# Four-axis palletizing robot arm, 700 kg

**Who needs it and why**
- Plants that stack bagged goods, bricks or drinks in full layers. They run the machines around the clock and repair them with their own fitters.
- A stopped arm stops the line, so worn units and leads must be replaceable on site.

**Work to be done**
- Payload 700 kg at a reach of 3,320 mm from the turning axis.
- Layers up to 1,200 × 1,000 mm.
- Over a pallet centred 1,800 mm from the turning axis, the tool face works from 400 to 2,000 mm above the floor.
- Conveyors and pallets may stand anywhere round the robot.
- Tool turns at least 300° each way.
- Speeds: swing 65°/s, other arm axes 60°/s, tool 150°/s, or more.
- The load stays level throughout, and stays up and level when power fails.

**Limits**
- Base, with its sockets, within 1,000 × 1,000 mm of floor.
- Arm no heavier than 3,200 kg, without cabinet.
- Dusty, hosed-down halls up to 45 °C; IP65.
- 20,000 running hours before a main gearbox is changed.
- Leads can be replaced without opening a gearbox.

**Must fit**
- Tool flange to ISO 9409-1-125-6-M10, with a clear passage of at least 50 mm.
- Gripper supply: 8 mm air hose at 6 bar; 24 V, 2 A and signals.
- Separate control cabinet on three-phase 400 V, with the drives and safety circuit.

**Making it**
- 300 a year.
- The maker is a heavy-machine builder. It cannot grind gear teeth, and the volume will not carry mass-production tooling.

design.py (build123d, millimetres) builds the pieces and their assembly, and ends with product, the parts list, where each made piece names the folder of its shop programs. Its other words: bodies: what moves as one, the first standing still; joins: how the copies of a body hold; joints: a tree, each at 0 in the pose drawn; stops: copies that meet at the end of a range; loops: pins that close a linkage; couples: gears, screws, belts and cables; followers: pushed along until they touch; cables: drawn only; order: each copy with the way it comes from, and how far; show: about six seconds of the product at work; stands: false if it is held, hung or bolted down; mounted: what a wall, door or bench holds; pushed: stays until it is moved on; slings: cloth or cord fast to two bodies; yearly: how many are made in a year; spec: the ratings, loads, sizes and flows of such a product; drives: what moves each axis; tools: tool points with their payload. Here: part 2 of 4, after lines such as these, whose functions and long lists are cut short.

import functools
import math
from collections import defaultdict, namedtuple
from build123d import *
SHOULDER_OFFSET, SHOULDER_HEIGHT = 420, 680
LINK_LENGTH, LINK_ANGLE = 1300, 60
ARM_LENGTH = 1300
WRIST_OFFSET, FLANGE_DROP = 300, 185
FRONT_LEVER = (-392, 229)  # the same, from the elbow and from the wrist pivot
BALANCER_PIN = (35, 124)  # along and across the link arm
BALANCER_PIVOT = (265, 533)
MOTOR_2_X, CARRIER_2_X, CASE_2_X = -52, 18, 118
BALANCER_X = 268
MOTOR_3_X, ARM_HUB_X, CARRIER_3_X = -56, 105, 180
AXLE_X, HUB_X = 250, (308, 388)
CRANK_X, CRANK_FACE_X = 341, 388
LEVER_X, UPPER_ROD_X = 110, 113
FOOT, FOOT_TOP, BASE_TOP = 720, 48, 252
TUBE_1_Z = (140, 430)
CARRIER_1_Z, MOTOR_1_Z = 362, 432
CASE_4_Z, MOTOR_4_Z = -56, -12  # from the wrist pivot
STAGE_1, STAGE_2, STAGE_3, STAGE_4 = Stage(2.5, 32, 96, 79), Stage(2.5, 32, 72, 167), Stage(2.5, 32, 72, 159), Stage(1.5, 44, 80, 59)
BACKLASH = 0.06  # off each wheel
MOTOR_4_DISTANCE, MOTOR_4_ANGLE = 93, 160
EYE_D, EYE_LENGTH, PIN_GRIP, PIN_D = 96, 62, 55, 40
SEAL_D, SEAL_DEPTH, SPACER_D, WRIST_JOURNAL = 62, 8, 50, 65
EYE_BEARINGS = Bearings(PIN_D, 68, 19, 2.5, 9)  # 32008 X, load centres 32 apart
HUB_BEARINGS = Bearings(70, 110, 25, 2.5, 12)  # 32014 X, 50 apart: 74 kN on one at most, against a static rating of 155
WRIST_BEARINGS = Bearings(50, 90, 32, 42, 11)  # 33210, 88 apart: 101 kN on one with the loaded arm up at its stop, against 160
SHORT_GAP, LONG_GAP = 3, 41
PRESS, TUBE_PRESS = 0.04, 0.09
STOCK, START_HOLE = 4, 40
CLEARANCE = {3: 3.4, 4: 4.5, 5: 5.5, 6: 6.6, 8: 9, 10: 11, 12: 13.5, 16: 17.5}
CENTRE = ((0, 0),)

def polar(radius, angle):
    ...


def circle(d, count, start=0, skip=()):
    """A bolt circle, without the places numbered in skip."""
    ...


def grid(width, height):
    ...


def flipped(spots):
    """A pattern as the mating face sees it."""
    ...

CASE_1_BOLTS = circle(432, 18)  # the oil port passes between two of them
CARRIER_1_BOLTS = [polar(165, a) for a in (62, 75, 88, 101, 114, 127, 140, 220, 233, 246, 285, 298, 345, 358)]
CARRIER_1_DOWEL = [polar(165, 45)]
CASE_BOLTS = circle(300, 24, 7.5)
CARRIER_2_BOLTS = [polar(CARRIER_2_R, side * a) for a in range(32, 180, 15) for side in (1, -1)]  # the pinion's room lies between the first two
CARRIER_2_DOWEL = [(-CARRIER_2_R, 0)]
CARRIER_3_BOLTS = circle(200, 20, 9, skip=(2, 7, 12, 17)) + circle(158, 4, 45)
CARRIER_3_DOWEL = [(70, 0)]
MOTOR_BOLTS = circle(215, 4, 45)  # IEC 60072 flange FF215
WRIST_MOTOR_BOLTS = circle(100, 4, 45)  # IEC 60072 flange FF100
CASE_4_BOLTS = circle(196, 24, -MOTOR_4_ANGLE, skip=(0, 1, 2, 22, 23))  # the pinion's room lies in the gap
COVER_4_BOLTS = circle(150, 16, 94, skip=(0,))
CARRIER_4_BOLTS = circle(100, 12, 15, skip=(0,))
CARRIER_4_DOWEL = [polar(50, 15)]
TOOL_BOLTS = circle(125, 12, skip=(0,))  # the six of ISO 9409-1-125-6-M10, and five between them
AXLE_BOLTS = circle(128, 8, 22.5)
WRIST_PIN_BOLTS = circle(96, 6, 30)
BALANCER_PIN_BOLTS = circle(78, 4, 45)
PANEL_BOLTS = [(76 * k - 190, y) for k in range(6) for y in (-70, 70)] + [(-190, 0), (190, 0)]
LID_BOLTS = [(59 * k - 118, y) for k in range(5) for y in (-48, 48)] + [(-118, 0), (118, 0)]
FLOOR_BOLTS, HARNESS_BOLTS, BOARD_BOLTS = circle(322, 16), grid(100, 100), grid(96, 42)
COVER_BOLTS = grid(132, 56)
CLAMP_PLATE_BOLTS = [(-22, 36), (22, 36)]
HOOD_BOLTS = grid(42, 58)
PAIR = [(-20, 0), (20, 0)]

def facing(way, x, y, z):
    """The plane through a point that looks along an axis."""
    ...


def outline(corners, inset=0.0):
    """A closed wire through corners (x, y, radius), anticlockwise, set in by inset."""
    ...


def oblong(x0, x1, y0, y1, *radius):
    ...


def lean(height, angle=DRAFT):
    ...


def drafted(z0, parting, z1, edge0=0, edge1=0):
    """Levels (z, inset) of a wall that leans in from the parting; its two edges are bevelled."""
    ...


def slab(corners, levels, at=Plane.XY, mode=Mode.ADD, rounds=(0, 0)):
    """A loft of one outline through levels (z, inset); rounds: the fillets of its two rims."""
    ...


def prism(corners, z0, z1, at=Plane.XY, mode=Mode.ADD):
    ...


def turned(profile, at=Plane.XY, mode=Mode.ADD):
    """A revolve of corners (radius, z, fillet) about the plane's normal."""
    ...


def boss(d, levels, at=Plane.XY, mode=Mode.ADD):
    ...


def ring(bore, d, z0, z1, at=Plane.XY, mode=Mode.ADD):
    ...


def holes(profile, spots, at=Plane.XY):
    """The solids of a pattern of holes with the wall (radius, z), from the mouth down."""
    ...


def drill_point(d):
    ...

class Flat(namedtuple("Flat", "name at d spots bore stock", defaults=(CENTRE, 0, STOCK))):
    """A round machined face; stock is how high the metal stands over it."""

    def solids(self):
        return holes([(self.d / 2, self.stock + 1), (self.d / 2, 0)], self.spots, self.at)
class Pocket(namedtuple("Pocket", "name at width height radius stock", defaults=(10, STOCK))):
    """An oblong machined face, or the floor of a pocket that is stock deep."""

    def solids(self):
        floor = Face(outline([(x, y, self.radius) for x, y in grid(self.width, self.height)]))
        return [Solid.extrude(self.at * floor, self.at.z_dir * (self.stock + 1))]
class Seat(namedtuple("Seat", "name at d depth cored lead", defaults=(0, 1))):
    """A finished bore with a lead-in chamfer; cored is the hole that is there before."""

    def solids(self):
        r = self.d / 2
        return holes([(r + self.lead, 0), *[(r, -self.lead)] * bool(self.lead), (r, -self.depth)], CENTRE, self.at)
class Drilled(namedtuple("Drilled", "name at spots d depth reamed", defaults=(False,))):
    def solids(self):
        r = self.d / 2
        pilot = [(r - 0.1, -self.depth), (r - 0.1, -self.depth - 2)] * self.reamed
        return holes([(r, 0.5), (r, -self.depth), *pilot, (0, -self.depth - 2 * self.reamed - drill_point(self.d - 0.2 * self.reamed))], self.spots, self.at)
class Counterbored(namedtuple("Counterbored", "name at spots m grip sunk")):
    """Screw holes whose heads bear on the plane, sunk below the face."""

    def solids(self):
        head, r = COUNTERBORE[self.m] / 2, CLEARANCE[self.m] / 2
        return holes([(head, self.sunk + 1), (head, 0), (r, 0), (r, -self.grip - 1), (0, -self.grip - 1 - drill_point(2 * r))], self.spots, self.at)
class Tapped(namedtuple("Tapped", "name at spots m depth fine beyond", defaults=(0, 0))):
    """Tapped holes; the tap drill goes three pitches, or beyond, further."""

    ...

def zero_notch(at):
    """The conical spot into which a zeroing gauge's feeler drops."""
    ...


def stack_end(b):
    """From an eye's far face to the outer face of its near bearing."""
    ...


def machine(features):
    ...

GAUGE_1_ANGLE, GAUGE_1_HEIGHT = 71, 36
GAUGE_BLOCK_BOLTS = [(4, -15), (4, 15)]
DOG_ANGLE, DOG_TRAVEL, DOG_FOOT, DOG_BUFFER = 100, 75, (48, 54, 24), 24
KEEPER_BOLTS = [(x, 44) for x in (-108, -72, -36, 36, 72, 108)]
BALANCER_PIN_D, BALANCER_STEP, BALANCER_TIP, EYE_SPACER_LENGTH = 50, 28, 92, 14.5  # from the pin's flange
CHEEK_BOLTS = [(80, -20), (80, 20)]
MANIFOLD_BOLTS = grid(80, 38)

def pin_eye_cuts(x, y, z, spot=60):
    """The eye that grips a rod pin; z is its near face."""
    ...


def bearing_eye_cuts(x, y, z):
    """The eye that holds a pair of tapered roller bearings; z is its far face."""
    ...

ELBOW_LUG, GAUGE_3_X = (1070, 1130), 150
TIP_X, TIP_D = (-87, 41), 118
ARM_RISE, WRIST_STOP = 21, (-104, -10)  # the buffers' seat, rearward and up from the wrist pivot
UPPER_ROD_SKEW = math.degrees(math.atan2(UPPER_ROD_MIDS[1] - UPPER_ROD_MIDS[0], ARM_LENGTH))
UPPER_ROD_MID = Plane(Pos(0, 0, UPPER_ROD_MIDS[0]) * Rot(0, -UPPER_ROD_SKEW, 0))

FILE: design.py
UPPER_ROD_SPAN = ARM_LENGTH / math.cos(math.radians(UPPER_ROD_SKEW))
UPPER_ROD_PADS = [UPPER_ROD_SPAN / 2 + 282 * k for k in range(-2, 3)]
UPPER_ROD_CUTS = [*bearing_eye_cuts(0, 0, UPPER_ROD_X), *pin_eye_cuts(ARM_LENGTH, 0, CRANK_X - SHORT_GAP, EYE_D + 12)]
UPPER_ROD_TOOLING = [Drilled("drain hole", facing("+Z", *UPPER_ROD_MID.from_local_coords((x + 42, 0, 8))), CENTRE, 7, 18) for x in UPPER_ROD_PADS[:-1]]


@functools.cache
def upper_rod_outside():
    mid, span = UPPER_ROD_MID, UPPER_ROD_SPAN
    half = [(6, -44), (70, -34, 150), (span - 70, -34, 150), (span - 6, -44)]
    with BuildPart() as rod:
        slab(half + [(c[0], -c[1], *c[2:]) for c in half[::-1]], drafted(-22, 0, 22), mid, rounds=(4, 4))
        for start, end in zip(UPPER_ROD_PADS, UPPER_ROD_PADS[1:]):
            pocket = oblong(start + 26, end - 26, -21, 21, 15)
            slab(pocket, [(7, 1.5), (26, 0)], mid, Mode.SUBTRACT, (4, 0))
            slab(pocket, [(-26, 0), (-7, 1.5)], mid, Mode.SUBTRACT, (0, 4))
        for x in UPPER_ROD_PADS:
            boss(38, drafted(-28, 0, 28, 2, 2), mid.shift_origin(mid.from_local_coords((x, 0, 0))))
        boss(EYE_D + 2, drafted(-44, 0, 44), mid)
        boss(EYE_D, drafted(-40, 0, 40), mid.shift_origin(mid.from_local_coords((span, 0, 0))))
        # the eyes' ends are cast square to the pins
        machine([face._replace(at=face.at.offset(STOCK), stock=20) for face in UPPER_ROD_CUTS if isinstance(face, Flat)])
    return rod.part


def make_upper_rod():
    with BuildPart() as rod:
        add(upper_rod_outside())
        machine([*UPPER_ROD_TOOLING, *UPPER_ROD_CUTS])
    return rod.part


# ================================================================ wrist housing; its origin is on axis 4, level with the pivot
WRIST_PARTING = -50
FORK_X = (-117, TIP_X[0] - 4, TIP_X[1] + 4, 70)
WRIST_LEVER = (WRIST_OFFSET + FRONT_LEVER[0], FRONT_LEVER[1])
CASE_4 = facing("-Z", 0, 0, CASE_4_Z)
MOTOR_4 = Plane((*polar(MOTOR_4_DISTANCE, MOTOR_4_ANGLE), MOTOR_4_Z), x_dir=(*polar(1, MOTOR_4_ANGLE), 0), z_dir=(0, 0, 1))
WRIST_PIN = facing("+X", FORK_X[3], WRIST_OFFSET, 0)
FORK_BORES = [Seat("pin bore", at, WRIST_JOURNAL, 28, 44) for at in (facing("-X", FORK_X[0], WRIST_OFFSET, 0), WRIST_PIN)]
MOTOR_4_SHELF = 61
WRIST_BRACKET = Plane(MOTOR_4.from_local_coords((MOTOR_4_SHELF, 0, -26)), x_dir=MOTOR_4.y_dir, z_dir=MOTOR_4.x_dir)
WRIST_CUTS = [
    Seat("reducer recess", CASE_4.offset(10), 214, 10, 120, 0),
    Seat("reducer seat", CASE_4, 150.04, 8, 120),
    Seat("gear room", CASE_4.offset(-8), 128, 22, 60, 0),
    Seat("tube seal seat", CASE_4.offset(-30), 85, 10, 60),
    Seat("tube passage", CASE_4.offset(-40), 74, 10, 60, 0),
    Tapped("reducer screws", CASE_4, CASE_4_BOLTS, 6, 16),
    Pocket("motor face", MOTOR_4, 140, 100),
    Seat("motor spigot", MOTOR_4, 80.03, 4),
    Seat("pinion room", MOTOR_4.offset(-4), 74, 34, lead=0),
    Tapped("motor screws", MOTOR_4, WRIST_MOTOR_BOLTS, 6, 12),
    Flat("cover face", WRIST_PIN, 120, bore=44, stock=8),
    Flat("sleeve face", FORK_BORES[0].at, 120, bore=44),
    Tapped("cover screws", WRIST_PIN, WRIST_PIN_BOLTS, 6, 14),
    Flat("lever face", facing("+X", LEVER_X, *WRIST_LEVER), EYE_D + 12),
    Seat("rod pin bore", facing("+X", LEVER_X, *WRIST_LEVER), PIN_D, PIN_GRIP + 11),
]
LEVER_BACK = Flat("pin head face", facing("-X", LEVER_X - PIN_GRIP, *WRIST_LEVER), 60, stock=9)
WRIST_TOOLING = Drilled("drain holes", facing("+Z", 0, 0, MOTOR_4_Z + STOCK), [(-72, 126), (-40, 130), (-10, 130), (52, 126), (78, 88)], 9, 62)
WRIST_CLAMPING = [Drilled("clamping holes", facing("-X", FORK_X[0] + STOCK, WRIST_OFFSET - 22, 0), [*grid(40, 134), (0, 67)], 7, 22),
                  Drilled("clamping holes, later bored away", facing("+X", LEVER_X + STOCK, *WRIST_LEVER), circle(22, 3), 7, PIN_GRIP + 14)]
FILLER_4 = facing("+Z", *polar(56, 45), MOTOR_4_Z + STOCK)
WRIST_STOPS = [facing("-Z", sum(TIP_X) / 2 + x, WRIST_OFFSET + WRIST_STOP[0], WRIST_STOP[1]) for x in (-31, 27)]
WRIST_DRILLING = [Tapped("bracket screws", WRIST_BRACKET, PAIR, 6, 15), Tapped("grease filler", FILLER_4, CENTRE, 16, 15, 1.5, 4), *[Tapped("buffer screw", at, CENTRE, 6, 15) for at in WRIST_STOPS]]


@functools.cache
def wrist_outside():
    plan = [(117, -117, 116), (117, 60, 300), (68, 246, 200), (68, 380), (-117, 380), (-117, -117, 116)]
    side = [(-130, -70), (120, -70, 400), (WRIST_OFFSET, -56), (WRIST_OFFSET + 30, 0), (WRIST_OFFSET, 54), (230, 56, 200), (70, 104, 300), (-60, 236), (-130, 236)]
    front = [(-130, -80), (130, -80), (130, 250), (60, 250), (68, 132, 50), (10, 90, 200), (-82, 54, 40), (-130, 54)]
    with BuildPart() as wrist:
        slab(plan, drafted(-66, WRIST_PARTING, 240), rounds=(10, 0))
        prism(side, -140, 140, Plane.YZ, Mode.INTERSECT)
        prism(front, -400, 140, Plane.XZ, Mode.INTERSECT)
        slab([(96, -96, 95), (96, 56, 280), (44, 250, 20), (-90, 250, 20), (-96, 56, 280), (-96, -96, 95)], [(MOTOR_4_Z + STOCK, 3), (260, -4)], mode=Mode.SUBTRACT)
        slab(oblong(-30, MOTOR_4_SHELF - 2, -58, 58, 18), drafted(-66 - MOTOR_4_Z, WRIST_PARTING - MOTOR_4_Z, STOCK), MOTOR_4, rounds=(8, 0))
        slab(oblong(-40, 80, -54, 54, 8), [(STOCK, 0), (200, -5)], MOTOR_4, Mode.SUBTRACT)
        # lever
        sections = [(96, oblong(80, 104, -36, 40, 10)), (150, oblong(68, 104, -82, 4, 12)), (215, oblong(56, 106, -126, -52, 12))]
        loft([Plane.XY.offset(z) * Face(outline(corners)) for z, corners in sections])
        boss(EYE_D, drafted(LEVER_X - PIN_GRIP - 9, 84, LEVER_X + STOCK, 4), facing("+X", 0, *WRIST_LEVER))
        # fork, with the collar round its cover
        boss(116, drafted(FORK_X[0] - STOCK, 0, FORK_X[3] + STOCK), facing("+X", 0, WRIST_OFFSET, 0))
        slab(oblong(WRIST_OFFSET - 76, WRIST_OFFSET + 26, -50, 50, 49), drafted(50, 50, FORK_X[3] + 8), Plane.YZ, rounds=(0, 3))
        prism(oblong(FORK_X[1], FORK_X[2], 190, 420, 14), -90, 120, mode=Mode.SUBTRACT)
        # the bridge that carries the buffers, over the notch for the arm's nose
        middle, seat = WRIST_OFFSET + WRIST_STOP[0], WRIST_STOP[1]
        prism(oblong(FORK_X[1], FORK_X[2], middle - 36, 230, 8), -90, seat, mode=Mode.SUBTRACT)
        prism([(middle - 56, seat), (middle + 20, seat, 2), (middle + 20, seat + 12, 6), (middle - 14, seat + 40, 12), (middle - 46, seat + 40, 12)], FORK_X[0] + 10, FORK_X[3] + 2, Plane.YZ)
        prism([(176, -56), (176, -64), (246, -75, 60), (312, -75, 12), (330, -40)], FORK_X[0] + STOCK, FORK_X[1] - 2, Plane.YZ)  # the rib under the far cheek
        prism(oblong(246, 310, 44, 75, 9), FORK_X[0] + STOCK, FORK_X[1] - 2, Plane.YZ)
        boss(54, drafted(-140, 0, 100), facing("+X", 0, WRIST_OFFSET, 0), Mode.SUBTRACT)
        slab(oblong(-34, 34, -14, 14, 6), drafted(-8, -8, 0), WRIST_BRACKET)
        turned([(0, -80), (61, -80), (60, WRIST_PARTING - 1), (33, WRIST_PARTING - 1), (32, WRIST_PARTING), (34, 0), (0, 0)], mode=Mode.SUBTRACT)
    return wrist.part


def make_wrist_housing():
    with BuildPart() as wrist:
        add(wrist_outside())
        machine([WRIST_TOOLING, *WRIST_CLAMPING, *WRIST_CUTS, *FORK_BORES, LEVER_BACK, *WRIST_DRILLING])
    return wrist.part


# ================================================================ bought: ground gears
# Pinions are measured from their motor's flange.
# They run at up to 20 m/s, so their flanks are ground after hardening. That is a gear maker's work: stock gears, bored and drilled to order.
Pinion = namedtuple("Pinion", "stage bore hub start teeth_from end key key_top screw")
MAIN_PINION, WRIST_PINION = Pinion(STAGE_1, 38, 62, 8, 30, 58, 10, 22, 8), Pinion(STAGE_4, 19, 38, 6, 17, 35, 6, 12, 5)
Wheel = namedtuple("Wheel", "stage width bore bolts m grip")
WHEEL_1, WHEEL_4 = Wheel(STAGE_1, 26, 106, circle(134, 6), 8, 17), Wheel(STAGE_4, 16, 76, circle(93, 6), 5, 10)
WHEEL_2, WHEEL_3 = (Wheel(stage, 26, 40, circle(72, 6), 8, 17) for stage in (STAGE_2, STAGE_3))
KEY_PLAY = 0.3  # DIN 6885


def gear_outline(module, teeth):
    """Involute teeth of 20 degrees, the first on the x axis."""
    pitch, pressure = module * teeth / 2, math.radians(20)
    base, root, tip = pitch * math.cos(pressure), pitch - 1.25 * module, pitch + module
    involute = lambda radius: math.tan(angle := math.acos(min(base / radius, 1))) - angle
    half = lambda radius: math.degrees((math.pi * module / 2 - BACKLASH) / (2 * pitch) + involute(pitch) - involute(radius))
    start, edges = max(base, root), []
    for k in range(teeth):
        spot = lambda radius, side, tooth=k: polar(radius, 360 * tooth / teeth + side * half(radius))
        for side in (-1, 1):
            edges.append(Edge.make_three_point_arc(spot(start, side), spot((start + tip) / 2, side), spot(tip, side)))
            edges += [Edge.make_line(spot(root, side), spot(start, side))] if start > root else []
        edges += [Edge.make_line(spot(tip, -1), spot(tip, 1)), Edge.make_line(spot(root, 1), spot(root, -1, k + 1))]
    return Face(Wire(edges))


def chamfered(bore, d, z0, z1, c=0.5):
    """The section of a ring with its four edges broken."""
    a, b = bore / 2, d / 2
    return [(a, z0 + c), (a + c, z0), (b - c, z0), (b, z0 + c), (b, z1 - c), (b - c, z1), (a + c, z1), (a, z1 - c)]


def pinion_screw(p):
    return Tapped("set screw", facing("+X", p.hub / 2, 0, (p.start + p.teeth_from) / 2), CENTRE, p.screw, p.hub / 2 - p.key_top + 3)


def pinion(p):
    with BuildPart() as gear:
        extrude(Plane.XY.offset(p.teeth_from) * gear_outline(p.stage.module, p.stage.pinion), p.end - p.teeth_from, dir=(0, 0, 1))
        boss(p.hub, [(p.start, 1), (p.start + 1, 0), (p.teeth_from, 0)])
        boss(p.bore, [(p.start, -0.5), (p.start + 0.5, 0), (p.end, 0)], mode=Mode.SUBTRACT)
        prism(oblong(0, p.key_top + KEY_PLAY, -p.key / 2, p.key / 2), 0, p.end, mode=Mode.SUBTRACT)
        machine([pinion_screw(p)])
    return gear.part


def wheel_screws(w):
    return Counterbored("screws", facing("+Z", 0, 0, w.grip), w.bolts, w.m, w.grip, w.width - w.grip)


def wheel(w):
    with BuildPart() as gear:
        extrude(gear_outline(w.stage.module, w.stage.wheel), w.width, dir=(0, 0, 1))
        boss(w.bore, [(0, -0.5), (0.5, 0), (w.width, 0)], mode=Mode.SUBTRACT)
        machine([wheel_screws(w)])
    return gear.part


def make_main_pinion():
    return pinion(MAIN_PINION)


def make_wrist_pinion():
    return pinion(WRIST_PINION)


def make_column_gear():
    return wheel(WHEEL_1)


def make_shoulder_gear():
    return wheel(WHEEL_2)


def make_elbow_gear():
    return wheel(WHEEL_3)


def make_wrist_gear():
    return wheel(WHEEL_4)


# ================================================================ turned pieces; each section is a list of (radius, z)
def revolved(section, cuts=()):
    with BuildPart() as piece:
        turned(section)
        if cuts:
            machine(cuts)
    return piece.part


Thread = namedtuple("Thread", "male d pitch start end")


def rod_pin_thread(gap):
    nut = PIN_GRIP + gap + stack_end(EYE_BEARINGS)
    return Thread(True, PIN_D, 1.5, nut + 11.5, nut - 0.5)


def rod_pin_section(gap):
    r, seat, (_, _, _, end, relief) = PIN_D / 2, (PIN_D + PRESS) / 2, rod_pin_thread(gap)
    return [(0, -8), (27, -8), (28, -7), (28, 0), (seat, 0), (seat, relief - 3.5), (r - 1.3, relief - 3.5), (r - 1.3, relief), (r, relief), (r, end - 1.2), (r - 1.2, end), (0, end)]


def make_rod_pin():
    return revolved(rod_pin_section(SHORT_GAP))


def make_long_rod_pin():
    return revolved(rod_pin_section(LONG_GAP))


SEAL_SLEEVE, LONG_SEAL_SLEEVE = (chamfered(PIN_D + 0.1, SPACER_D, 0, gap + EYE_BEARINGS.start) for gap in (SHORT_GAP, LONG_GAP))
WRIST_SPACER = chamfered(WRIST_BEARINGS.bore + 0.1, 62, 0, WRIST_BEARINGS.gap)
# Its bore's large chamfer clears the counterbalance pin's fillet
EYE_SPACER = chamfered(BALANCER_PIN_D + 0.1, 58, 0, EYE_SPACER_LENGTH)[:-2] + [(27.05, EYE_SPACER_LENGTH), (25.05, EYE_SPACER_LENGTH - 2)]


def make_seal_sleeve():
    return revolved(SEAL_SLEEVE)


def make_long_seal_sleeve():
    return revolved(LONG_SEAL_SLEEVE)


def make_eye_spacer():
    return revolved(EYE_SPACER)


def make_wrist_spacer():
    return revolved(WRIST_SPACER)


def grooved(radius, *grooves):
    """The corners of grooves in a wall, from low to high."""
    return [corner for floor, z0, z1 in grooves for corner in ((radius, z0), (floor, z0), (floor, z1), (radius, z1))]


def cap_crown(d, height):
    return [(d / 2, 0), (d / 2, height - 1.5), (d / 2 - 1.5, height), (0, height)]


def cap_section(seat, d, height):
    r = (seat + PRESS) / 2
    return [(0, 0), (r - 3, 0), (r - 3, -6), (r - 0.6, -6), (r, -5), (r, 0), *cap_crown(d, height)]


HUB_CAP = cap_section(HUB_BEARINGS.d, 134, 5)
# An eye's cap has 0.1 of play and is pushed in by hand, so no press force passes through the bearings; its O-ring seals and holds it
CAP_R, CAP_LENGTH, CAP_GROOVE = (EYE_BEARINGS.d - PRESS - 0.1) / 2, 9, (32.4, -6.3, -3.5)
EYE_CAP = [(0, 0), (30, 0), (30, -CAP_LENGTH), (CAP_R - 0.6, -CAP_LENGTH), (CAP_R, 1 - CAP_LENGTH), *grooved(CAP_R, CAP_GROOVE), (CAP_R, 0), *cap_crown(EYE_D + 2, 6)]


def make_eye_cap():
    return revolved(EYE_CAP)


def make_hub_cap():
    return revolved(HUB_CAP)


AXLE_SHOULDER = HUB_X[0] + HUB_BEARINGS.start - AXLE_X
AXLE_THREAD = Thread(True, 70, 2, 137, 122)
CRANK_AXLE = [(0, -6), (29, -6), (29.98, -5), (29.98, 0), (79, 0), (80, 1), (80, 23), (79, 24), (42.5, 24), (42.5, AXLE_SHOULDER - 1), (41.5, AXLE_SHOULDER), (35.01, AXLE_SHOULDER),
              (35.01, 117), (33.4, 117), (33.4, 122), (35, 122), (35, 135.5), (33.5, 137), (0, 137)]
AXLE_SCREWS = Counterbored("flange screws", facing("+Z", 0, 0, 11), AXLE_BOLTS, 12, 11, 13)


def make_crank_axle():
    return revolved(CRANK_AXLE, [AXLE_SCREWS])


WRIST_SHOULDER, WRIST_PIN_LENGTH, WRIST_SLEEVE_LENGTH = FORK_X[3] - TIP_X[1] + WRIST_BEARINGS.start, 180, 50
WRIST_PIVOT_PIN = [(0, -10), (54, -10), (56, -8), (56, 0), (32.485, 0), (32.485, WRIST_SHOULDER - 1), (31.5, WRIST_SHOULDER), (25.01, WRIST_SHOULDER, 1), (25.01, WRIST_PIN_LENGTH - 3),
                   (24, WRIST_PIN_LENGTH), (0, WRIST_PIN_LENGTH)]
WRIST_PIN_SCREWS = Counterbored("cover screws", facing("-Z", 0, 0, -4), WRIST_PIN_BOLTS, 6, 4, 6)
WRIST_PIN_END = Tapped("clamp screw", facing("+Z", 0, 0, WRIST_PIN_LENGTH), CENTRE, 16, 30)
WRIST_SLEEVE = [(25.04, 0.5), (25.54, 0), (31.5, 0), (32.485, 1), (32.485, 43), (40, 43), (40, WRIST_SLEEVE_LENGTH - 2), (38, WRIST_SLEEVE_LENGTH), (8.75, WRIST_SLEEVE_LENGTH),
                (8.75, 36), (25.04, 36)]


def make_wrist_pin():
    return revolved(WRIST_PIVOT_PIN, [WRIST_PIN_SCREWS, WRIST_PIN_END])


def make_wrist_sleeve():
    return revolved(WRIST_SLEEVE)


BALANCER_PIN_SECTION = [(0, -10), (47, -10), (48, -9), (48, 0), (29.985, 0), (29.985, BALANCER_STEP - 1), (29, BALANCER_STEP), (24.985, BALANCER_STEP, 2), (24.985, 121), (24, 122), (0, 122)]
BALANCER_PIN_SCREWS = Counterbored("flange screws", facing("-Z", 0, 0, -4), BALANCER_PIN_BOLTS, 6, 4, 6)


def make_balancer_pin():
    return revolved(BALANCER_PIN_SECTION, [BALANCER_PIN_SCREWS])


TUBE_1 = chamfered(80, 90 + TUBE_PRESS, 0, TUBE_1_Z[1] - TUBE_1_Z[0], 1)
TUBE_4 = chamfered(60, 68 + TUBE_PRESS, 0, 152, 1)  # the wrist's clear bore


def make_column_tube():
    return revolved(TUBE_1)


def make_wrist_tube():
    return revolved(TUBE_4)


# The tool face is ISO 9409-1 with M10 on a 125 circle: rim 160 h8, recess 80 H7, pin hole 10 H7.
FLANGE_SEAT, TUBE_4_SEAT = 33, 16
TOOL_FLANGE = [(41, 0), (79, 0), (80, 1), (80, 8), (75, 13), (75, 35), (74, 36), (56.52, 36), (56.02, 35.5), (56.02, FLANGE_SEAT), (34.5, FLANGE_SEAT), (34, FLANGE_SEAT - 0.5),
               (34, TUBE_4_SEAT), (30, TUBE_4_SEAT), (30, 8), (40, 8), (40, 1)]
FLANGE_SCREWS = Counterbored("carrier screws", facing("-Z", 0, 0, 17), flipped(CARRIER_4_BOLTS), 8, 16, 17)
FLANGE_CUTS = [
    FLANGE_SCREWS,
    Tapped("tool screws", facing("-Z", 0, 0, 0), TOOL_BOLTS, 10, 18),
    Drilled("tool pin", facing("-Z", 0, 0, 0), [(62.5, 0)], 10, 10, True),
    Drilled("carrier dowel", facing("+Z", 0, 0, FLANGE_SEAT), CARRIER_4_DOWEL, 8, 10, True),
]
FLANGE_EARTH = Tapped("gripper's earth screw", facing("+X", 75, 0, 24), CENTRE, 6, 10)
FLANGE_MARK = Drilled("zero mark", facing("-Y", 0, -75, 31), CENTRE, 3, 0.5)  # it meets the line on the reducer's tab


def make_tool_flange():
    return revolved(TOOL_FLANGE, [*FLANGE_CUTS, FLANGE_EARTH, FLANGE_MARK])


# ================================================================ counterbalance; z runs from the link arm's pin to the column's
SIDE = Plane.YZ.location
SHOULDER = SIDE * Pos(-SHOULDER_OFFSET, SHOULDER_HEIGHT)
LINK = SHOULDER * Rot(0, 0, LINK_ANGLE)
BALANCER_ENDS = (LINK * Pos(*BALANCER_PIN, BALANCER_X)).position, Vector(BALANCER_X, *BALANCER_PIVOT)
BALANCER_LENGTH = (BALANCER_ENDS[1] - BALANCER_ENDS[0]).length
BARREL_R, BORE_R, ROD_R, EYE_R, EYE_HALF = 46, 40, 22.5, 45, 16.5
BARREL_Z, PISTON_Z, ROD_END = (170, 430), (345, 385), 625
HEAD_END, GLAND_END, GLAND_FACE = 212, 410, 452
# Grooves are (radius of the floor, from, to)
HEAD_GROOVE, BACK_UP = (37.15, 200, 206.2), 1.4  # ISO 3601-2, for an O-ring and one back-up ring
PISTON_SEAL_GROOVE, PISTON_BAND_GROOVES = (32.25, 360, 366.3), [(38.5, z, z + 5.6) for z in (350, 371)]  # the seal's is ISO 7425-1
ROD_SEAL_GROOVE, ROD_BAND_GROOVE, WIPER_GROOVE = (26.5, 415, 421.3), (24, 428, 437.7), (26.5, 444, 448)  # the seal's is ISO 5597, the wiper's ISO 6195


CYLINDER_HEAD = [(0, -EYE_R), (EYE_R, -EYE_R, EYE_R - 1), (EYE_R, 169.5), (44.5, 170), (40.8, 170), (40.8, 175), (42, 175), (42, 187.8), (40.8, 189), (39.98, 189),
                 *grooved(39.98, HEAD_GROOVE), (39.98, 210), (39, HEAD_END), (0, HEAD_END)]
BARREL = [(42, 170), (45.5, 170), (BARREL_R, 170.5), (BARREL_R, 429.5), (45.5, 430), (42, 430), (42, 410), (42.3, 410), (42.3, 405), (BORE_R + 1, 405), (BORE_R, 402), (BORE_R, 198), (BORE_R + 1, 195),
          (42.3, 195), (42.3, 190), (42, 190)]
GLAND = [(ROD_R + 0.2, GLAND_END + 1), (ROD_R + 1, GLAND_END), (40.8, GLAND_END), (42, 411.2), (42, 425), (40.8, 425), (40.8, 430), (47, 430), (47, 439), (46, 440), (36, 440), (36, GLAND_FACE),
         (ROD_R + 0.2, GLAND_FACE), *grooved(ROD_R + 0.2, ROD_SEAL_GROOVE, ROD_BAND_GROOVE, WIPER_GROOVE)[::-1]]
PISTON = [(12, 345), (39, 345), (39.85, 347), *grooved(39.85, PISTON_BAND_GROOVES[0], PISTON_SEAL_GROOVE, PISTON_BAND_GROOVES[1]), (39.85, 383), (39, 385),
          (13.4, 385), (13, 384), (13, 380), (12, 380)]
# The oil runs through the rod; an O-ring lies in the relief of each of its threads.
ROD_RINGS_Z = (PISTON_Z[1] - 2.5, ROD_END + 2.5)
PISTON_ROD = [(6, 356), (10.8, 356), (12, 357.2), (12, 380), (10.9, 380), (10.9, 385), (ROD_R - 1, 385), (ROD_R, 387), (ROD_R, 623), (ROD_R - 1, ROD_END), (10.9, ROD_END), (10.9, 630), (12, 630),
              (12, 652.8), (10.8, 654), (6, 654)]
ROD_FOOT = [(13.4, ROD_END), (36, ROD_END), (36, 637), (44, 637), (EYE_R, 638), (EYE_R, BALANCER_LENGTH + EYE_R, EYE_R - 1), (0, BALANCER_LENGTH + EYE_R), (0, 696 + drill_point(12)),
            (6, 696), (6, 660), (12.4, 660), (12.4, 655), (12, 655), (12, 630), (13, 630), (13, 626)]
HEAD_THREAD, GLAND_THREAD = Thread(True, 84, 1.5, 189, 175), Thread(True, 84, 1.5, GLAND_END, 425)
BARREL_THREADS = [Thread(False, 84, 1.5, 170, 190), Thread(False, 84, 1.5, 430, 410)]
ROD_THREADS = [Thread(True, 24, 1.5, 356, 380), Thread(True, 24, 1.5, 654, 630)]
PISTON_THREAD, FOOT_THREAD = Thread(False, 24, 1.5, 380, 345), Thread(False, 24, 1.5, 630, 655)
PISTON_GRIP = Drilled("pin spanner holes", facing("-Z", 0, 0, PISTON_Z[0]), PAIR, 6, 6)
# The room behind the piston keeps what oil passes the seal, and breathes through a filter on its upper side
BREATHER_ANGLE = -120
BREATHER_PORT = Tapped("breather port", Plane((*polar(47, BREATHER_ANGLE), 434.5), z_dir=(*polar(1, BREATHER_ANGLE), 0)), CENTRE, 5, 8, 0, 7)
GLAND_DRILLING = [Drilled("pin spanner holes", facing("+Z", 0, 0, GLAND_FACE), circle(62, 2), 5, 6),
                  Drilled("air way", facing("-Z", 0, 0, GLAND_END), [polar(34, -BREATHER_ANGLE)], 4, 25), BREATHER_PORT]
# The bleed way starts at the top of the oil room
BLEED_PORT = Tapped("bleed port", facing("-Y", 0, -EYE_R, 158), CENTRE, 10, 12, 1, 8)

HEAD_DRILLING = [Drilled("bleed way", facing("+Z", 0, -28, HEAD_END), CENTRE, 6, HEAD_END - BLEED_PORT.at.origin.Z), BLEED_PORT]
OIL_PORT = facing("+Y", 0, 41, 684)
FOOT_PORT_CUTS = [Flat("port face", OIL_PORT, 30), Tapped("oil port", OIL_PORT, CENTRE, 16, 15, 1.5, 24)]


def spherical_eye_cuts(z):
    """Two flats and the seat of a GE 50 bearing"""
    flats = [Pocket("flat", facing(side, x, 0, z), 120, 116, 10, EYE_R - EYE_HALF) for side, x in (("+X", EYE_HALF), ("-X", -EYE_HALF))]
    return [*flats, Seat("bearing seat", facing("+X", EYE_HALF, 0, z), 75 - PRESS, EYE_HALF + 14), Seat("shoulder", facing("+X", -14, 0, z), 69, 4, lead=0)]


HEAD_CUTS, FOOT_CUTS = spherical_eye_cuts(0), spherical_eye_cuts(BALANCER_LENGTH) + FOOT_PORT_CUTS


def make_cylinder_head():
    return revolved(CYLINDER_HEAD, HEAD_CUTS + HEAD_DRILLING)


def make_cylinder_barrel():
    return revolved(BARREL)


def make_cylinder_gland():
    return revolved(GLAND, GLAND_DRILLING)


def make_piston():
    return revolved(PISTON, [PISTON_GRIP])


def make_piston_rod():
    return revolved(PISTON_ROD)


def make_rod_foot():
    return revolved(ROD_FOOT, FOOT_CUTS)


MANIFOLD_SIZE, SPOT_FACE = (330, 60, 40), 1
# Each port is ISO 9974-1: a thread in a spot face, on which the fitting's own soft seal bears.
ACCUMULATOR_PORTS = Tapped("accumulator ports", facing("+Z", 0, 0, MANIFOLD_SIZE[2] - SPOT_FACE), [(-132, 0), (132, 0)], 20, 17, 1.5, 5)
SIDE_PORTS = Tapped("gauge, hose and relief ports", facing("+Y", 0, MANIFOLD_SIZE[1] / 2 - SPOT_FACE, 18), [(0, 0), (90, 0), (-90, 0)], 16, 15, 1.5, 14)
END_PORTS = [Tapped("end port", facing(way, side * (MANIFOLD_SIZE[0] / 2 - SPOT_FACE), 0, 18), CENTRE, 16, 15, 1.5) for way, side in (("+X", 1), ("-X", -1))]
SPOT_FACES = [Flat("spot face", port.at, d, port.spots, stock=SPOT_FACE) for port, d in ((ACCUMULATOR_PORTS, 50), (SIDE_PORTS, 30), *[(port, 30) for port in END_PORTS])]
GALLERY = [Drilled("gallery", port.at, CENTRE, 14, 166) for port in END_PORTS]
MANIFOLD_SCREWS = Counterbored("screws", facing("+Z", 0, 0, 31), MANIFOLD_BOLTS, 8, 31, 9)
MANIFOLD_CUTS = [*SPOT_FACES, ACCUMULATOR_PORTS, SIDE_PORTS, *END_PORTS, MANIFOLD_SCREWS]


def make_manifold():
    with BuildPart() as manifold:
        Box(*MANIFOLD_SIZE, align=(Align.CENTER, Align.CENTER, Align.MIN))
        machine(MANIFOLD_CUTS + GALLERY)
    return manifold.part


GAUGE_BLOCK_SIZE, GAUGE_BLOCK_SLOPE = (70, 50, 50), 20
GAUGE_BLOCK_SCREWS = Counterbored("screws", facing("+Z", 0, 0, 31), GAUGE_BLOCK_BOLTS, 8, 31, 19)
GAUGE_1 = Tapped("zeroing gauge", facing("-X", -35, 0, GAUGE_1_HEIGHT), CENTRE, 10, 14, 0, 56)


def make_gauge_block():
    length, width, height = GAUGE_BLOCK_SIZE
    slope = lean(height / 2, GAUGE_BLOCK_SLOPE)
    with BuildPart() as block:
        prism([(-length / 2, 0), (length / 2 + slope, 0), (length / 2 - slope, height), (-length / 2, height)], -width / 2, width / 2, Plane.XZ)
        machine([GAUGE_BLOCK_SCREWS, GAUGE_1])
    return block.part


# The dog's tooth is what three pockets leave standing on its foot
DOG_TOOTH, DOG_HEIGHT = (38, 34), 47
DOG_CUTS = [Pocket("shoulder", facing("+Z", x, y, DOG_FOOT[2] - 0.3), width, height, 10, DOG_HEIGHT - DOG_FOOT[2] + 0.3)
            for x, y, width, height in ((-DOG_TOOTH[0] / 2 - 15, 0, 30, 80), (DOG_TOOTH[0] / 2 + 15, 0, 30, 80), (0, DOG_TOOTH[1] - DOG_FOOT[1] / 2 + 15, 80, 30))]


def make_stop_dog():
    with BuildPart() as dog:
        Box(*DOG_FOOT[:2], DOG_HEIGHT, align=(Align.CENTER, Align.CENTER, Align.MIN))
        machine(DOG_CUTS)
    return dog.part


# ================================================================ sheet pieces
Blank = namedtuple("Blank", "thickness corners holes windows tapped slits", defaults=((), (), ()))
GASKET, SQUEEZED, FOAM_SQUEEZED, SLIT = 2, 0.85, 0.65, 0.25
POWER_SOCKETS_AT = [(120, 0), (52, 0), (-16, 0)]
WRIST_SOCKET_AT, AIR_INLET_AT, TOOL_INLET_AT, DATA_SOCKET_AT, EARTH_AT = (-72, -22), (-72, 22), (-112, 22), (-112, -22), (-142, 0)
SOCKET_FLANGE_BOLTS = grid(54, 54)
POWER_SOCKET_BOLTS = [(u + x, v + y) for u, v in POWER_SOCKETS_AT for x, y in SOCKET_FLANGE_BOLTS]
PANEL_BLANK = Blank(4, oblong(-204, 204, -84, 84, 10), [(6.6, PANEL_BOLTS), (53, POWER_SOCKETS_AT)], (),
                    [Tapped("socket screws", Plane.XY.offset(4), POWER_SOCKET_BOLTS, 4, 4.5),
                     Tapped("small sockets", Plane.XY.offset(4), [WRIST_SOCKET_AT, TOOL_INLET_AT, DATA_SOCKET_AT], 20, 4.5, 1.5),
                     Tapped("air inlet", Plane.XY.offset(4), [AIR_INLET_AT], 16, 4.5, 1.5), Tapped("earth bolt", Plane.XY.offset(4), [EARTH_AT], 8, 4.5)])
PANEL_GASKET = Blank(GASKET, PANEL_BLANK.corners, PANEL_BLANK.holes, [oblong(-170, 170, -56, 56, 10)])
LID_BLANK = Blank(4, oblong(-130, 130, -58, 58, 8), [(6.6, LID_BOLTS)])
LID_GASKET = Blank(GASKET, LID_BLANK.corners, LID_BLANK.holes, [oblong(-107, 107, -39, 39, 10)])
COVER_BLANK = Blank(4, oblong(-77, 77, -39, 39, 7), [(6.6, COVER_BOLTS)])
COVER_GASKET = Blank(GASKET, COVER_BLANK.corners, COVER_BLANK.holes, [oblong(-54, 54, -24, 24, 12)])
RING_COVER = (266, 322, 0, 2)  # it is bedded in sealant over the heads of the elbow reducer's screws
FLOOR_BLANK = Blank(4, oblong(-172, 172, -172, 172, 160), [(6.6, FLOOR_BOLTS)])
FLOOR_GASKET = Blank(GASKET, FLOOR_BLANK.corners, FLOOR_BLANK.holes, [oblong(-148, 148, -148, 148, 140)])
# Each lead's diameter, its angle on the ring in the column tube, and its places in the grommets of the conduit and of the arm
Lead = namedtuple("Lead", "d angle in_conduit in_arm", defaults=(None, None))
POWER_LEADS = [Lead(17, 200), Lead(17, 250), Lead(17, 297, (0, 9)), Lead(9, 342, (-11, -4), (0, -13))]
RESOLVER_LEADS = [Lead(6, 160), Lead(6, 125), Lead(6, 60, (7, -13)), Lead(6, 90, (12, -5), (0, 14))]
AIR_HOSE, TOOL_LEAD = Lead(8, 9, (-4, -13), (0, -2.5)), Lead(6, 35, (1, -4), (0, 6))
LEADS = [*POWER_LEADS, *RESOLVER_LEADS, AIR_HOSE, TOOL_LEAD]
LEAD_RING_R, CONDUIT_D = 27, 34.5
HARNESS_RING = Blank(4, oblong(-62, 62, -62, 62, 10), [(6.6, HARNESS_BOLTS), (84, CENTRE)])
# Seal and grips are slit from each hole to the rim, so that finished leads are laid in from the side; the squeeze shuts the slits.
HARNESS_SEAL = Blank(8, HARNESS_RING.corners, [(6.6, HARNESS_BOLTS), *[(lead.d - 0.3, [polar(LEAD_RING_R, lead.angle)]) for lead in LEADS]],
                     slits=[(*polar(LEAD_RING_R, lead.angle), lead.angle) for lead in LEADS])
GRIP_X = 94
GRIP_OUTLINE = [(-34.8, -38.6), (6, -38.6), (12, -32.4), (12.8, 0), (12, 32.4), (6, 38.6), (-34.8, 38.6)]
CLAMP_STUD = Tapped("clamp stud", Plane.XY.offset(8), CENTRE, 8, 8.5)
LINK_PLATE = Blank(8, oblong(-66, 66, -24, 52, 6), [(9, CLAMP_PLATE_BOLTS)], (), [CLAMP_STUD])
CRANK_PLATE = LINK_PLATE._replace(corners=oblong(-38, 38, -24, 52, 6))
DOG_KEEPER = Blank(8, oblong(-126, 126, 9, 62, 8), [(13.5, KEEPER_BOLTS)])


def plate(blank):
    with BuildPart() as sheet:
        with BuildSketch():
            add(Face(outline(blank.corners)))
            for d, spots in blank.holes:
                with Locations(*spots):
                    Circle(d / 2, mode=Mode.SUBTRACT)
            for window in blank.windows:
                add(Face(outline(window)), mode=Mode.SUBTRACT)
            for x, y, angle in blank.slits:
                with Locations(Pos(x, y) * Rot(0, 0, angle)):
                    Rectangle(60, SLIT, align=(Align.MIN, Align.CENTER), mode=Mode.SUBTRACT)
        extrude(amount=blank.thickness)
        if blank.tapped:
            machine(blank.tapped)
    return sheet.part


def make_connector_panel():
    return plate(PANEL_BLANK)


def make_panel_gasket():
    return plate(PANEL_GASKET)


def make_board_lid():
    return plate(LID_BLANK)


def make_lid_gasket():
    return plate(LID_GASKET)


def make_arm_cover():
    return plate(COVER_BLANK)


def make_cover_gasket():
    return plate(COVER_GASKET)


def make_elbow_ring_cover():
    return plain_ring(*RING_COVER)


def make_floor_plate():
    return plate(FLOOR_BLANK)


def make_floor_gasket():
    return plate(FLOOR_GASKET)


def make_harness_ring():
    return plate(HARNESS_RING)


def make_harness_seal():
    return plate(HARNESS_SEAL)


def make_dog_keeper():
    return plate(DOG_KEEPER)


def make_link_clamp_plate():
    return plate(LINK_PLATE)


def make_crank_clamp_plate():
    return plate(CRANK_PLATE)


# A bracket's foot lies at x < 0; its bend starts at x = 0 and runs from y0 to y1; its leg is measured from the bend's end.
Bracket = namedtuple("Bracket", "foot leg y0 y1 radius")
BRACKET_SHEET, TOOL_SHEET = 3, 5
HOOD_SETBACK, HOOD_ENTRY = 33, 38
CONDUIT_BRACKET = Bracket(
    Blank(BRACKET_SHEET, [(0, 38), (-125, 38, 4), (-125, -38, 4), (0, -38)],
          [(9, [(-HOOD_SETBACK - x, y) for x, y in CHEEK_BOLTS]), (6.6, [(-HOOD_SETBACK - x, y) for x, y in HOOD_BOLTS]), (51, [(-HOOD_SETBACK, 0)])]),
    Blank(BRACKET_SHEET, [(0, -38), (4, -38), (4, -72, 3), (62, -72, 3), (62, 72, 3), (4, 72, 3), (4, 38), (0, 38)], [(41, [(HOOD_ENTRY - BRACKET_SHEET, 0)])]), -38, 38, 3)
COUPLINGS_AT = [(20, -102), (20, -138)]
TOOL_BRACKET_DROP = 47
TOOL_BRACKET = Bracket(
    Blank(TOOL_SHEET, [(0, -64), (-5, -64), (-5, 32, 3), (-61, 32, 3), (-61, -32, 3), (-53, -56, 3), (-53, -124, 3), (0, -124)], [(6.6, [(-TOOL_BRACKET_DROP, y) for y, _ in PAIR])]),
    Blank(TOOL_SHEET, [(0, -124), (5, -124), (5, -182, 8), (40, -182, 8), (40, -64, 3), (0, -64)], [(16.5, COUPLINGS_AT)]), -124, -64, 8)


def leg_plane(b):
    outer = b.radius + b.foot.thickness
    return Plane((outer, 0, outer), x_dir=(0, 0, 1), z_dir=(-1, 0, 0))


def bracket(b):
    foot, leg, outer = plate(b.foot), plate(b.leg), b.radius + b.foot.thickness
    with BuildPart() as bent:
        ring(2 * b.radius, 2 * outer, b.y0, b.y1, facing("+Y", 0, 0, outer))
        prism(oblong(0, outer + 1, b.y0, b.y1), -1, outer, mode=Mode.INTERSECT)
        add([foot, leg_plane(b) * leg])
    return bent.part


def make_conduit_bracket():
    return bracket(CONDUIT_BRACKET)


def make_tool_bracket():
    return bracket(TOOL_BRACKET)


BOARD = Blank(1.6, oblong(-75, 75, -34, 34, 3), [(3.2, BOARD_BOLTS)])
BOARD_POST = 8
BOARD_SOCKETS = {"J1": (68, -22), "J2": (68, -3), "J3": (68, 19), "J4": (-68, 12), "J5": (-68, -12)}


def cable_grip(*sockets):
    """It fills the cored way beside the board, and holds the cables of these sockets."""
    spots = [(0, BOARD_SOCKETS[socket][1]) for socket in sockets]
    return Blank(8, GRIP_OUTLINE, [(5.7, spots)], slits=[(*spot, 0) for spot in spots])


TRIPLE_GRIP, TWIN_GRIP = cable_grip("J1", "J2", "J3"), cable_grip("J4", "J5")


def make_triple_cable_grip():
    return plate(TRIPLE_GRIP)


def make_twin_cable_grip():
    return plate(TWIN_GRIP)


def make_resolver_board():
    return plate(BOARD)


# ================================================================ bought: servomotors; z = 0 is the flange face, the shaft points to +z
# Rings are (bore, diameter, from, to), and the caps over brake and resolver (diameter, to).
Motor = namedtuple("Motor", "size flange spigot bolts m notch length caps pinion sockets socket_body front_bearing winding brake rear_bearing resolver")
MAIN_MOTOR = Motor(192, 12, 180, MOTOR_BOLTS, 12, 62, 240, [(136, 272), (72, 320)], MAIN_PINION, [(58, facing("+Y", -19, 96, -204)), (23, facing("+Y", 35, 96, -204))], 12,
                   (45, 85, -27, -8), (112, 166, -230, -32), (45, 126, -268, -236), (30, 62, -288, -272), (30, 60, -314, -294))
WRIST_MOTOR = Motor(86, 7, 80, WRIST_MOTOR_BOLTS, 6, 28, 150, [(60, 194)], WRIST_PINION, [(23, facing("+Y", -16, 30, -170)), (23, facing("+Y", 16, 30, -170))], 86,
                    (25, 47, -15, -3), (48, 74, -118, -20), (25, 62, -144, -123), (15, 32, -158, -149), (15, 36, -184, -166))


def motor_housing(m):
    half, notch = m.size / 2, m.notch
    quarter = [(half, notch * 0.86, 3), (half * 0.9, notch, 2), (notch, notch, 5), (notch, half * 0.9, 2), (notch * 0.86, half, 3)]
    fluted = [(x * c - y * s, x * s + y * c, r) for c, s in ((1, 0), (0, 1), (-1, 0), (0, -1)) for x, y, r in quarter]
    with BuildPart() as motor:
        prism(oblong(-half, half, -half, half, m.flange), -m.flange, 0)
        prism(fluted, -m.length, -m.flange)
        boss(m.spigot, [(0, 0), (3, 0), (3.8, 0.8)])
        for d, end in m.caps:
            boss(d, [(-end, 3), (3 - end, 0), (-m.length, 0)])
        for d, at in m.sockets:
            turned([(0, -m.socket_body), (d / 2 + 3, -m.socket_body, 4), (d / 2 + 3, 4), (d / 2, 4), (d / 2, 16), (0, 16)], at)
        add(holes([(CLEARANCE[m.m] / 2, 0), (CLEARANCE[m.m] / 2, -m.flange)], m.bolts), mode=Mode.SUBTRACT)
        boss(m.front_bearing[0] + 1, [(m.rear_bearing[3], 0), (5, 0)], mode=Mode.SUBTRACT)
        boss(m.resolver[0] + 1, [(m.resolver[2] - 1, 0), (0, 0)], mode=Mode.SUBTRACT)
        for _, d, z0, z1 in (m.front_bearing, m.winding, m.brake, m.rear_bearing, m.resolver):
            boss(d, [(z0, 0), (z1, 0)], mode=Mode.SUBTRACT)
        if m is MAIN_MOTOR:
            o_ring_groove(100, Plane.XY.offset(3.8))
    return motor.part


def motor_rotor(m):
    p, neck, tail, magnets = m.pinion, m.front_bearing[0] / 2, m.resolver[0] / 2, m.winding[0] / 2 - 1
    section = [(0, m.resolver[2]), (tail, m.resolver[2]), (tail, m.rear_bearing[3]), (neck, m.rear_bearing[3]), (neck, m.winding[2] + 6), (magnets, m.winding[2] + 6), (magnets, m.winding[3] - 6),
               (neck, m.winding[3] - 6), (neck, p.start), (p.bore / 2, p.start), (p.bore / 2, p.end - 1), (p.bore / 2 - 1, p.end), (0, p.end)]
    key = make_key(p)
    with BuildPart() as rotor:
        turned(section)
        add(key, mode=Mode.SUBTRACT)
    return rotor.part


def make_key(p):
    length = p.end - p.start - 10 if p is MAIN_PINION else 22
    with BuildPart() as key:
        with BuildSketch(facing("+X", p.key_top, 0, (p.start + p.end) / 2)):
            SlotOverall(length, p.key, rotation=90)
        extrude(amount=-min(p.key, 8))
    return key.part


def plain_ring(bore, d, z0, z1, play=0.0):
    with BuildPart() as piece:
        ring(bore + play, d, z0, z1)
    return piece.part


def o_ring_groove(bore, at):
    """For a cord of 3, under the face that the plane lies in."""
    ring(bore - 1, bore + 7, -2.3, 1, at, Mode.SUBTRACT)


def o_ring(bore, cord=3):
    with BuildPart() as seal:
        Torus((bore + cord) / 2, cord / 2)
    return seal.part


# ================================================================ bought: cycloidal reducers
# Axis 1: z = 0 is the underside of the case's flange.
CARRIER_1_FACE, INPUT_1_FACE = Plane.XY.offset(CARRIER_1_Z - BASE_TOP), Plane.XY.offset(122)
CARRIER_1_TAPS, INPUT_1_TAPS = Tapped("", CARRIER_1_FACE, CARRIER_1_BOLTS, 16, 29, 0, 1), Tapped("", INPUT_1_FACE, WHEEL_1.bolts, 8, 15, 0, 2)


def make_reducer_1_case():
    with BuildPart() as case:
        turned([(170, -87), (185, -87), (185, -14), (194, -14), (195, -13), (195, 0), (235, 0), (235, 40), (195, 40), (195, 72), (170, 72), (170, 30), (161, 30), (161, -51), (170, -51)])
        o_ring_groove(398, facing("-Z", 0, 0, 0))
        add(holes([(8.75, 40), (8.75, 0)], CASE_1_BOLTS), mode=Mode.SUBTRACT)
    return case.part


def make_reducer_1_carrier():
    with BuildPart() as carrier:
        turned([(69, -84), (158, -84), (158, -76.1), (145, -76.1), (145, -51), (160, -51), (160, 30), (145, 30), (145, 73),
                (190, 73), (190, 109), (189, 110), (78, 110), (78, 99.9), (63, 99.9), (63, -69.9), (69, -69.9)])
        o_ring_groove(280, CARRIER_1_FACE)
        machine([CARRIER_1_TAPS, Drilled("", CARRIER_1_FACE, CARRIER_1_DOWEL, 12, 16)])
    return carrier.part


def make_reducer_1_input():
    return revolved([(48, -80), (68, -80), (68, -70), (62.96, -70), (62.96, 100), (76, 100), (76, 122), (52.98, 122), (52.98, 128), (48, 128)], [INPUT_1_TAPS])


# Axes 2 and 3: z = 0 is the face of the case's flange that bears. The input's spur stage lies outside the carrier: at its nose in the shoulder, at its tail in the elbow.
CASE_FRONT, CASE_END, DISCS, MAIN_BEARING = -66, 72, (-29, 45), (226, 262, 0, 22)
CARRIER_2_FACE, CARRIER_3_FACE = facing("-Z", 0, 0, CARRIER_2_X - CASE_2_X), facing("-Z", 0, 0, ARM_HUB_X - CARRIER_3_X)
INPUT_2_FACE, INPUT_3_FACE = CARRIER_2_FACE.offset(12), Plane.XY.offset(103)
CARRIER_2_TAPS, CARRIER_3_TAPS = Tapped("", CARRIER_2_FACE, CARRIER_2_BOLTS, 16, 25, 0, 2), Tapped("", CARRIER_3_FACE, CARRIER_3_BOLTS, 16, 30)
INPUT_TAPS = Tapped("", Plane.XY, WHEEL_3.bolts, 8, 15, 0, 2)
CASE_SCREWS = Counterbored("", facing("-Z", 0, 0, -47), CASE_BOLTS, 12, 47, 19)
CARRIER_WAIST = [(113, CASE_FRONT - 1), (113, DISCS[0]), (124, DISCS[0]), (124, DISCS[1]), (113, DISCS[1]), (113, 67.1), (120, 67.1)]


def main_reducer_case(closed):
    """The shoulder's case is closed by an end plate that steadies the input and has four oil ports; through one, an anvil backs the carrier as its pin is pressed.
    The elbow's has the zeroing notch."""
    seams = [(r, CASE_FRONT + z + rise) for z in (12, 27) for r, rise in ((162, -1), (161, 0), (162, 1))]
    with BuildPart() as case:
        turned([(131, CASE_FRONT), (161, CASE_FRONT), (162, CASE_FRONT + 1), *seams, (162, -1), (161, 0), (137, 0), (137, CASE_END - 1), (136, CASE_END), (131, CASE_END),
                (131, DISCS[1]), (125, DISCS[1]), (125, DISCS[0]), (131, DISCS[0])])
        if closed:
            turned([(0, 54.2), (28, 54.2), (28, CASE_END - 3), (133, CASE_END - 3), (133, CASE_END), (0, CASE_END)])
            add(holes([(8, CASE_END), (8, CASE_END - 3)], circle(224, 4, 40)), mode=Mode.SUBTRACT)
        else:
            machine([zero_notch(facing("+Y", 0, 162, ARM_HUB_X - GAUGE_3_X - lean(LINK_LENGTH - ELBOW_LUG[0] - 162)))])
        o_ring_groove(276, Plane.XY)
        machine([CASE_SCREWS])
    return case.part


def main_reducer_carrier(section, seal, taps, pin):
    with BuildPart() as carrier:
        turned(section)
        o_ring_groove(seal, taps.at)
        machine([taps, Drilled("", taps.at, pin, 12, 16)])
    return carrier.part


def make_shoulder_reducer_carrier():
    nose = CARRIER_2_FACE.origin.Z
    section = [(48, nose), (131, nose), (132, nose + 1), (132, CASE_FRONT - 1), *CARRIER_WAIST, (120, 68.6), (36, 68.6), (36, 45.9), (31, 45.9), (31, nose + 10), (48, nose + 10)]
    return main_reducer_carrier(section, 200, CARRIER_2_TAPS, CARRIER_2_DOWEL)


def make_elbow_reducer_carrier():
    nose = CARRIER_3_FACE.origin.Z
    section = [(36, nose), (124, nose), (125, nose + 1), (125, CASE_FRONT - 1), *CARRIER_WAIST, (120, 96), (48, 96), (48, 81), (31, 81), (31, nose + 20.1), (36, nose + 20.1)]
    return main_reducer_carrier(section, 100, CARRIER_3_TAPS, CARRIER_3_DOWEL)


def make_main_reducer_input():
    """It is measured from its gear's seat."""
    return revolved([(0, -166), (35, -166), (35, -158), (30.96, -158), (30.96, -21.9), (46, -21.9), (46, 0), (19.98, 0), (19.98, 6), (0, 6)], [INPUT_TAPS])


# Axis 4: z = 0 is the upper side of the case's flange, which is sunk into the wrist. The case is the wrist's neck, and its cover holds the lower main bearing.
NECK_END, COVER_4_FLANGE, DISCS_4_TOP, MAIN_BEARING_4 = -54, 21, -11, (116, 138, 0, 16)
CARRIER_4_FACE, INPUT_4_FACE = facing("-Z", 0, 0, FLANGE_SEAT - FLANGE_DROP - CASE_4_Z), Plane.XY.offset(10)
CARRIER_4_TAPS, INPUT_4_TAPS = Tapped("", CARRIER_4_FACE, flipped(CARRIER_4_BOLTS), 8, 16), Tapped("", INPUT_4_FACE, WHEEL_4.bolts, 5, 8, 0, 1)
CASE_4_SCREWS = Counterbored("", facing("-Z", 0, 0, -6), CASE_4_BOLTS, 6, 6, 8)
COVER_4_TAPS = Tapped("", facing("-Z", 0, 0, NECK_END), COVER_4_BOLTS, 6, 16)
DRAIN_4 = Tapped("", Plane((*polar(83, 142), NECK_END - 14), z_dir=(*polar(1, 142), 0)), CENTRE, 10, 11, 1, 8)  # it opens under the lower bearing


def make_reducer_4_case():
    with BuildPart() as case:
        turned([(70, NECK_END), (83, NECK_END), (84, NECK_END + 1), (86, -12, 5), (105, -12), (106, -11), (106, 0), (75, 0), (75, 6), (74, 7), (69, 7), (69, DISCS_4_TOP),
                (66, DISCS_4_TOP), (66, DISCS_4_TOP - 2), (70, DISCS_4_TOP - 2)])
        ring(153, 159, -1.6, 1, mode=Mode.SUBTRACT)
        machine([CASE_4_SCREWS, COVER_4_TAPS])
    return case.part


def make_reducer_4_cover():
    low, seat = NECK_END - COVER_4_FLANGE, NECK_END - MAIN_BEARING_4[3]
    with BuildPart() as lid:
        turned([(62, low - 17), (69, low - 17), (69, low), (82, low), (83, low + 1), (83, NECK_END - 1), (82, NECK_END), (69, NECK_END), (69, seat), (66, seat), (66, seat - 3), (62, seat - 3)])
        prism(oblong(76, 82, -14, 14, 2), low - 24, low + 11, Plane.XY.rotated((0, 0, -94)))
        prism([(0, -81), (-2, -83), (2, -83)], low - 25, low - 9, mode=Mode.SUBTRACT)
        add(holes([(3.3, NECK_END), (3.3, low)], flipped(COVER_4_BOLTS)), mode=Mode.SUBTRACT)
        machine([DRAIN_4])
    return lid.part


def make_reducer_4_carrier():
    nose = CARRIER_4_FACE.origin.Z
    section = [(36, nose), (37.5, nose), (37.5, nose + 1.6), (40.5, nose + 1.6), (40.5, nose), (55.5, nose), (56, nose + 0.5), (56, -72), (58, -72), (58, NECK_END), (62, NECK_END),
               (69, NECK_END + 2), (69, DISCS_4_TOP - 3), (62, DISCS_4_TOP - 3), (62, DISCS_4_TOP), (58, DISCS_4_TOP), (58, 5.1), (62, 5.1), (62, 7), (53, 7), (53, -3),
               (42, -3), (42, -59.9), (44.5, -59.9), (44.5, -69), (36, -69)]
    return revolved(section, [CARRIER_4_TAPS, Drilled("", CARRIER_4_FACE, flipped(CARRIER_4_DOWEL), 8, 11)])


def make_reducer_4_input():
    return revolved([(35.5, -66), (44, -66), (44, -60), (41.96, -60), (41.96, -2.9), (52, -2.9), (52, 10), (37.98, 10), (37.98, 14), (35.5, 14)], [INPUT_4_TAPS])


# ================================================================ bought: bearings, seals and fasteners
def bearing_cone(bore, d, width):
    """The inner ring of a tapered roller bearing with its rollers; its small end is at z = 0."""
    wall = (d - bore) / 2
    return revolved([(bore / 2, 1), (bore / 2 + 1, 0), (bore / 2 + 0.45 * wall, 0), (bore / 2 + 0.8 * wall, width), (bore / 2 + 1, width), (bore / 2, width - 1)])


def bearing_cup(bore, d, width):
    wall, race = (d - bore) / 2, bore / 2 + 0.04
    return revolved([(race + 0.45 * wall, 0), (d / 2 - 1, 0), (d / 2, 1), (d / 2, 0.8 * width), (race + 0.73 * wall, 0.8 * width)])


def make_spherical_inner():
    with BuildPart() as inner:
        Sphere(33)
        ring(BALANCER_PIN_D, 70, -17.5, 17.5, mode=Mode.INTERSECT)
    return inner.part


def make_spherical_outer():
    with BuildPart() as outer:
        turned(chamfered(BALANCER_PIN_D, 75, -14, 14, 1))
        Sphere(33.04, mode=Mode.SUBTRACT)
    return outer.part


def lip_seal(bore, d, width):
    a, b = bore / 2, d / 2
    return revolved([(a + 1, 0), (b, 0), (b, width), (b - 1.5, width), (b - 1.5, 1.5), (a + 2.5, 1.5), (a + 2, width - 1), (a + 0.8, width - 1), (a - 0.2, width - 2.5)])


def circlip(groove, bore, thickness):
    with BuildPart() as clip:
        ring(bore, groove, 0, thickness)
        prism(oblong(0, groove, -6, 6), -1, thickness + 1, mode=Mode.SUBTRACT)
    return clip.part


def locknut(thread, d, face, height):
    with BuildPart() as nut:
        turned([(thread / 2, 0), (face / 2, 0), (d / 2, 3), (d / 2, height), (thread / 2, height)])
        with PolarLocations(d / 2, 4):
            Box(5, 6, 3 * height, mode=Mode.SUBTRACT)
    return nut.part


def hexagon(across_flats, z0, z1, at=Plane.XY, mode=Mode.ADD):
    prism(circle(across_flats / math.cos(math.pi / 6), 6), z0, z1, at, mode)


def cap_screw(m, length):
    head, key = {3: (5.5, 2.5), 4: (7, 3), 5: (8.5, 4), 6: (10, 5), 8: (13, 6), 12: (18, 10), 16: (24, 14)}[m]
    tip = min(0.6, 0.12 * m)
    with BuildPart() as screw:
        turned([(0, -length), (m / 2 - tip, -length), (m / 2, tip - length), (m / 2, 0), (head / 2, 0), (head / 2, 0.9 * m), (head / 2 - 0.09 * m, m), (0, m)])
        hexagon(key, 0.45 * m, m, mode=Mode.SUBTRACT)
    return screw.part


def set_screw(m, length):
    with BuildPart() as screw:
        boss(m, [(-length, 0.6), (0.6 - length, 0), (0, 0)])
        hexagon(m / 2, -0.39 * length, 0, mode=Mode.SUBTRACT)
    return screw.part


def dowel(d, length):
    return revolved([(0, 0), (0.4 * d, 0), (d / 2, d / 10), (d / 2, length - d / 10), (0.4 * d, length), (0, length)])
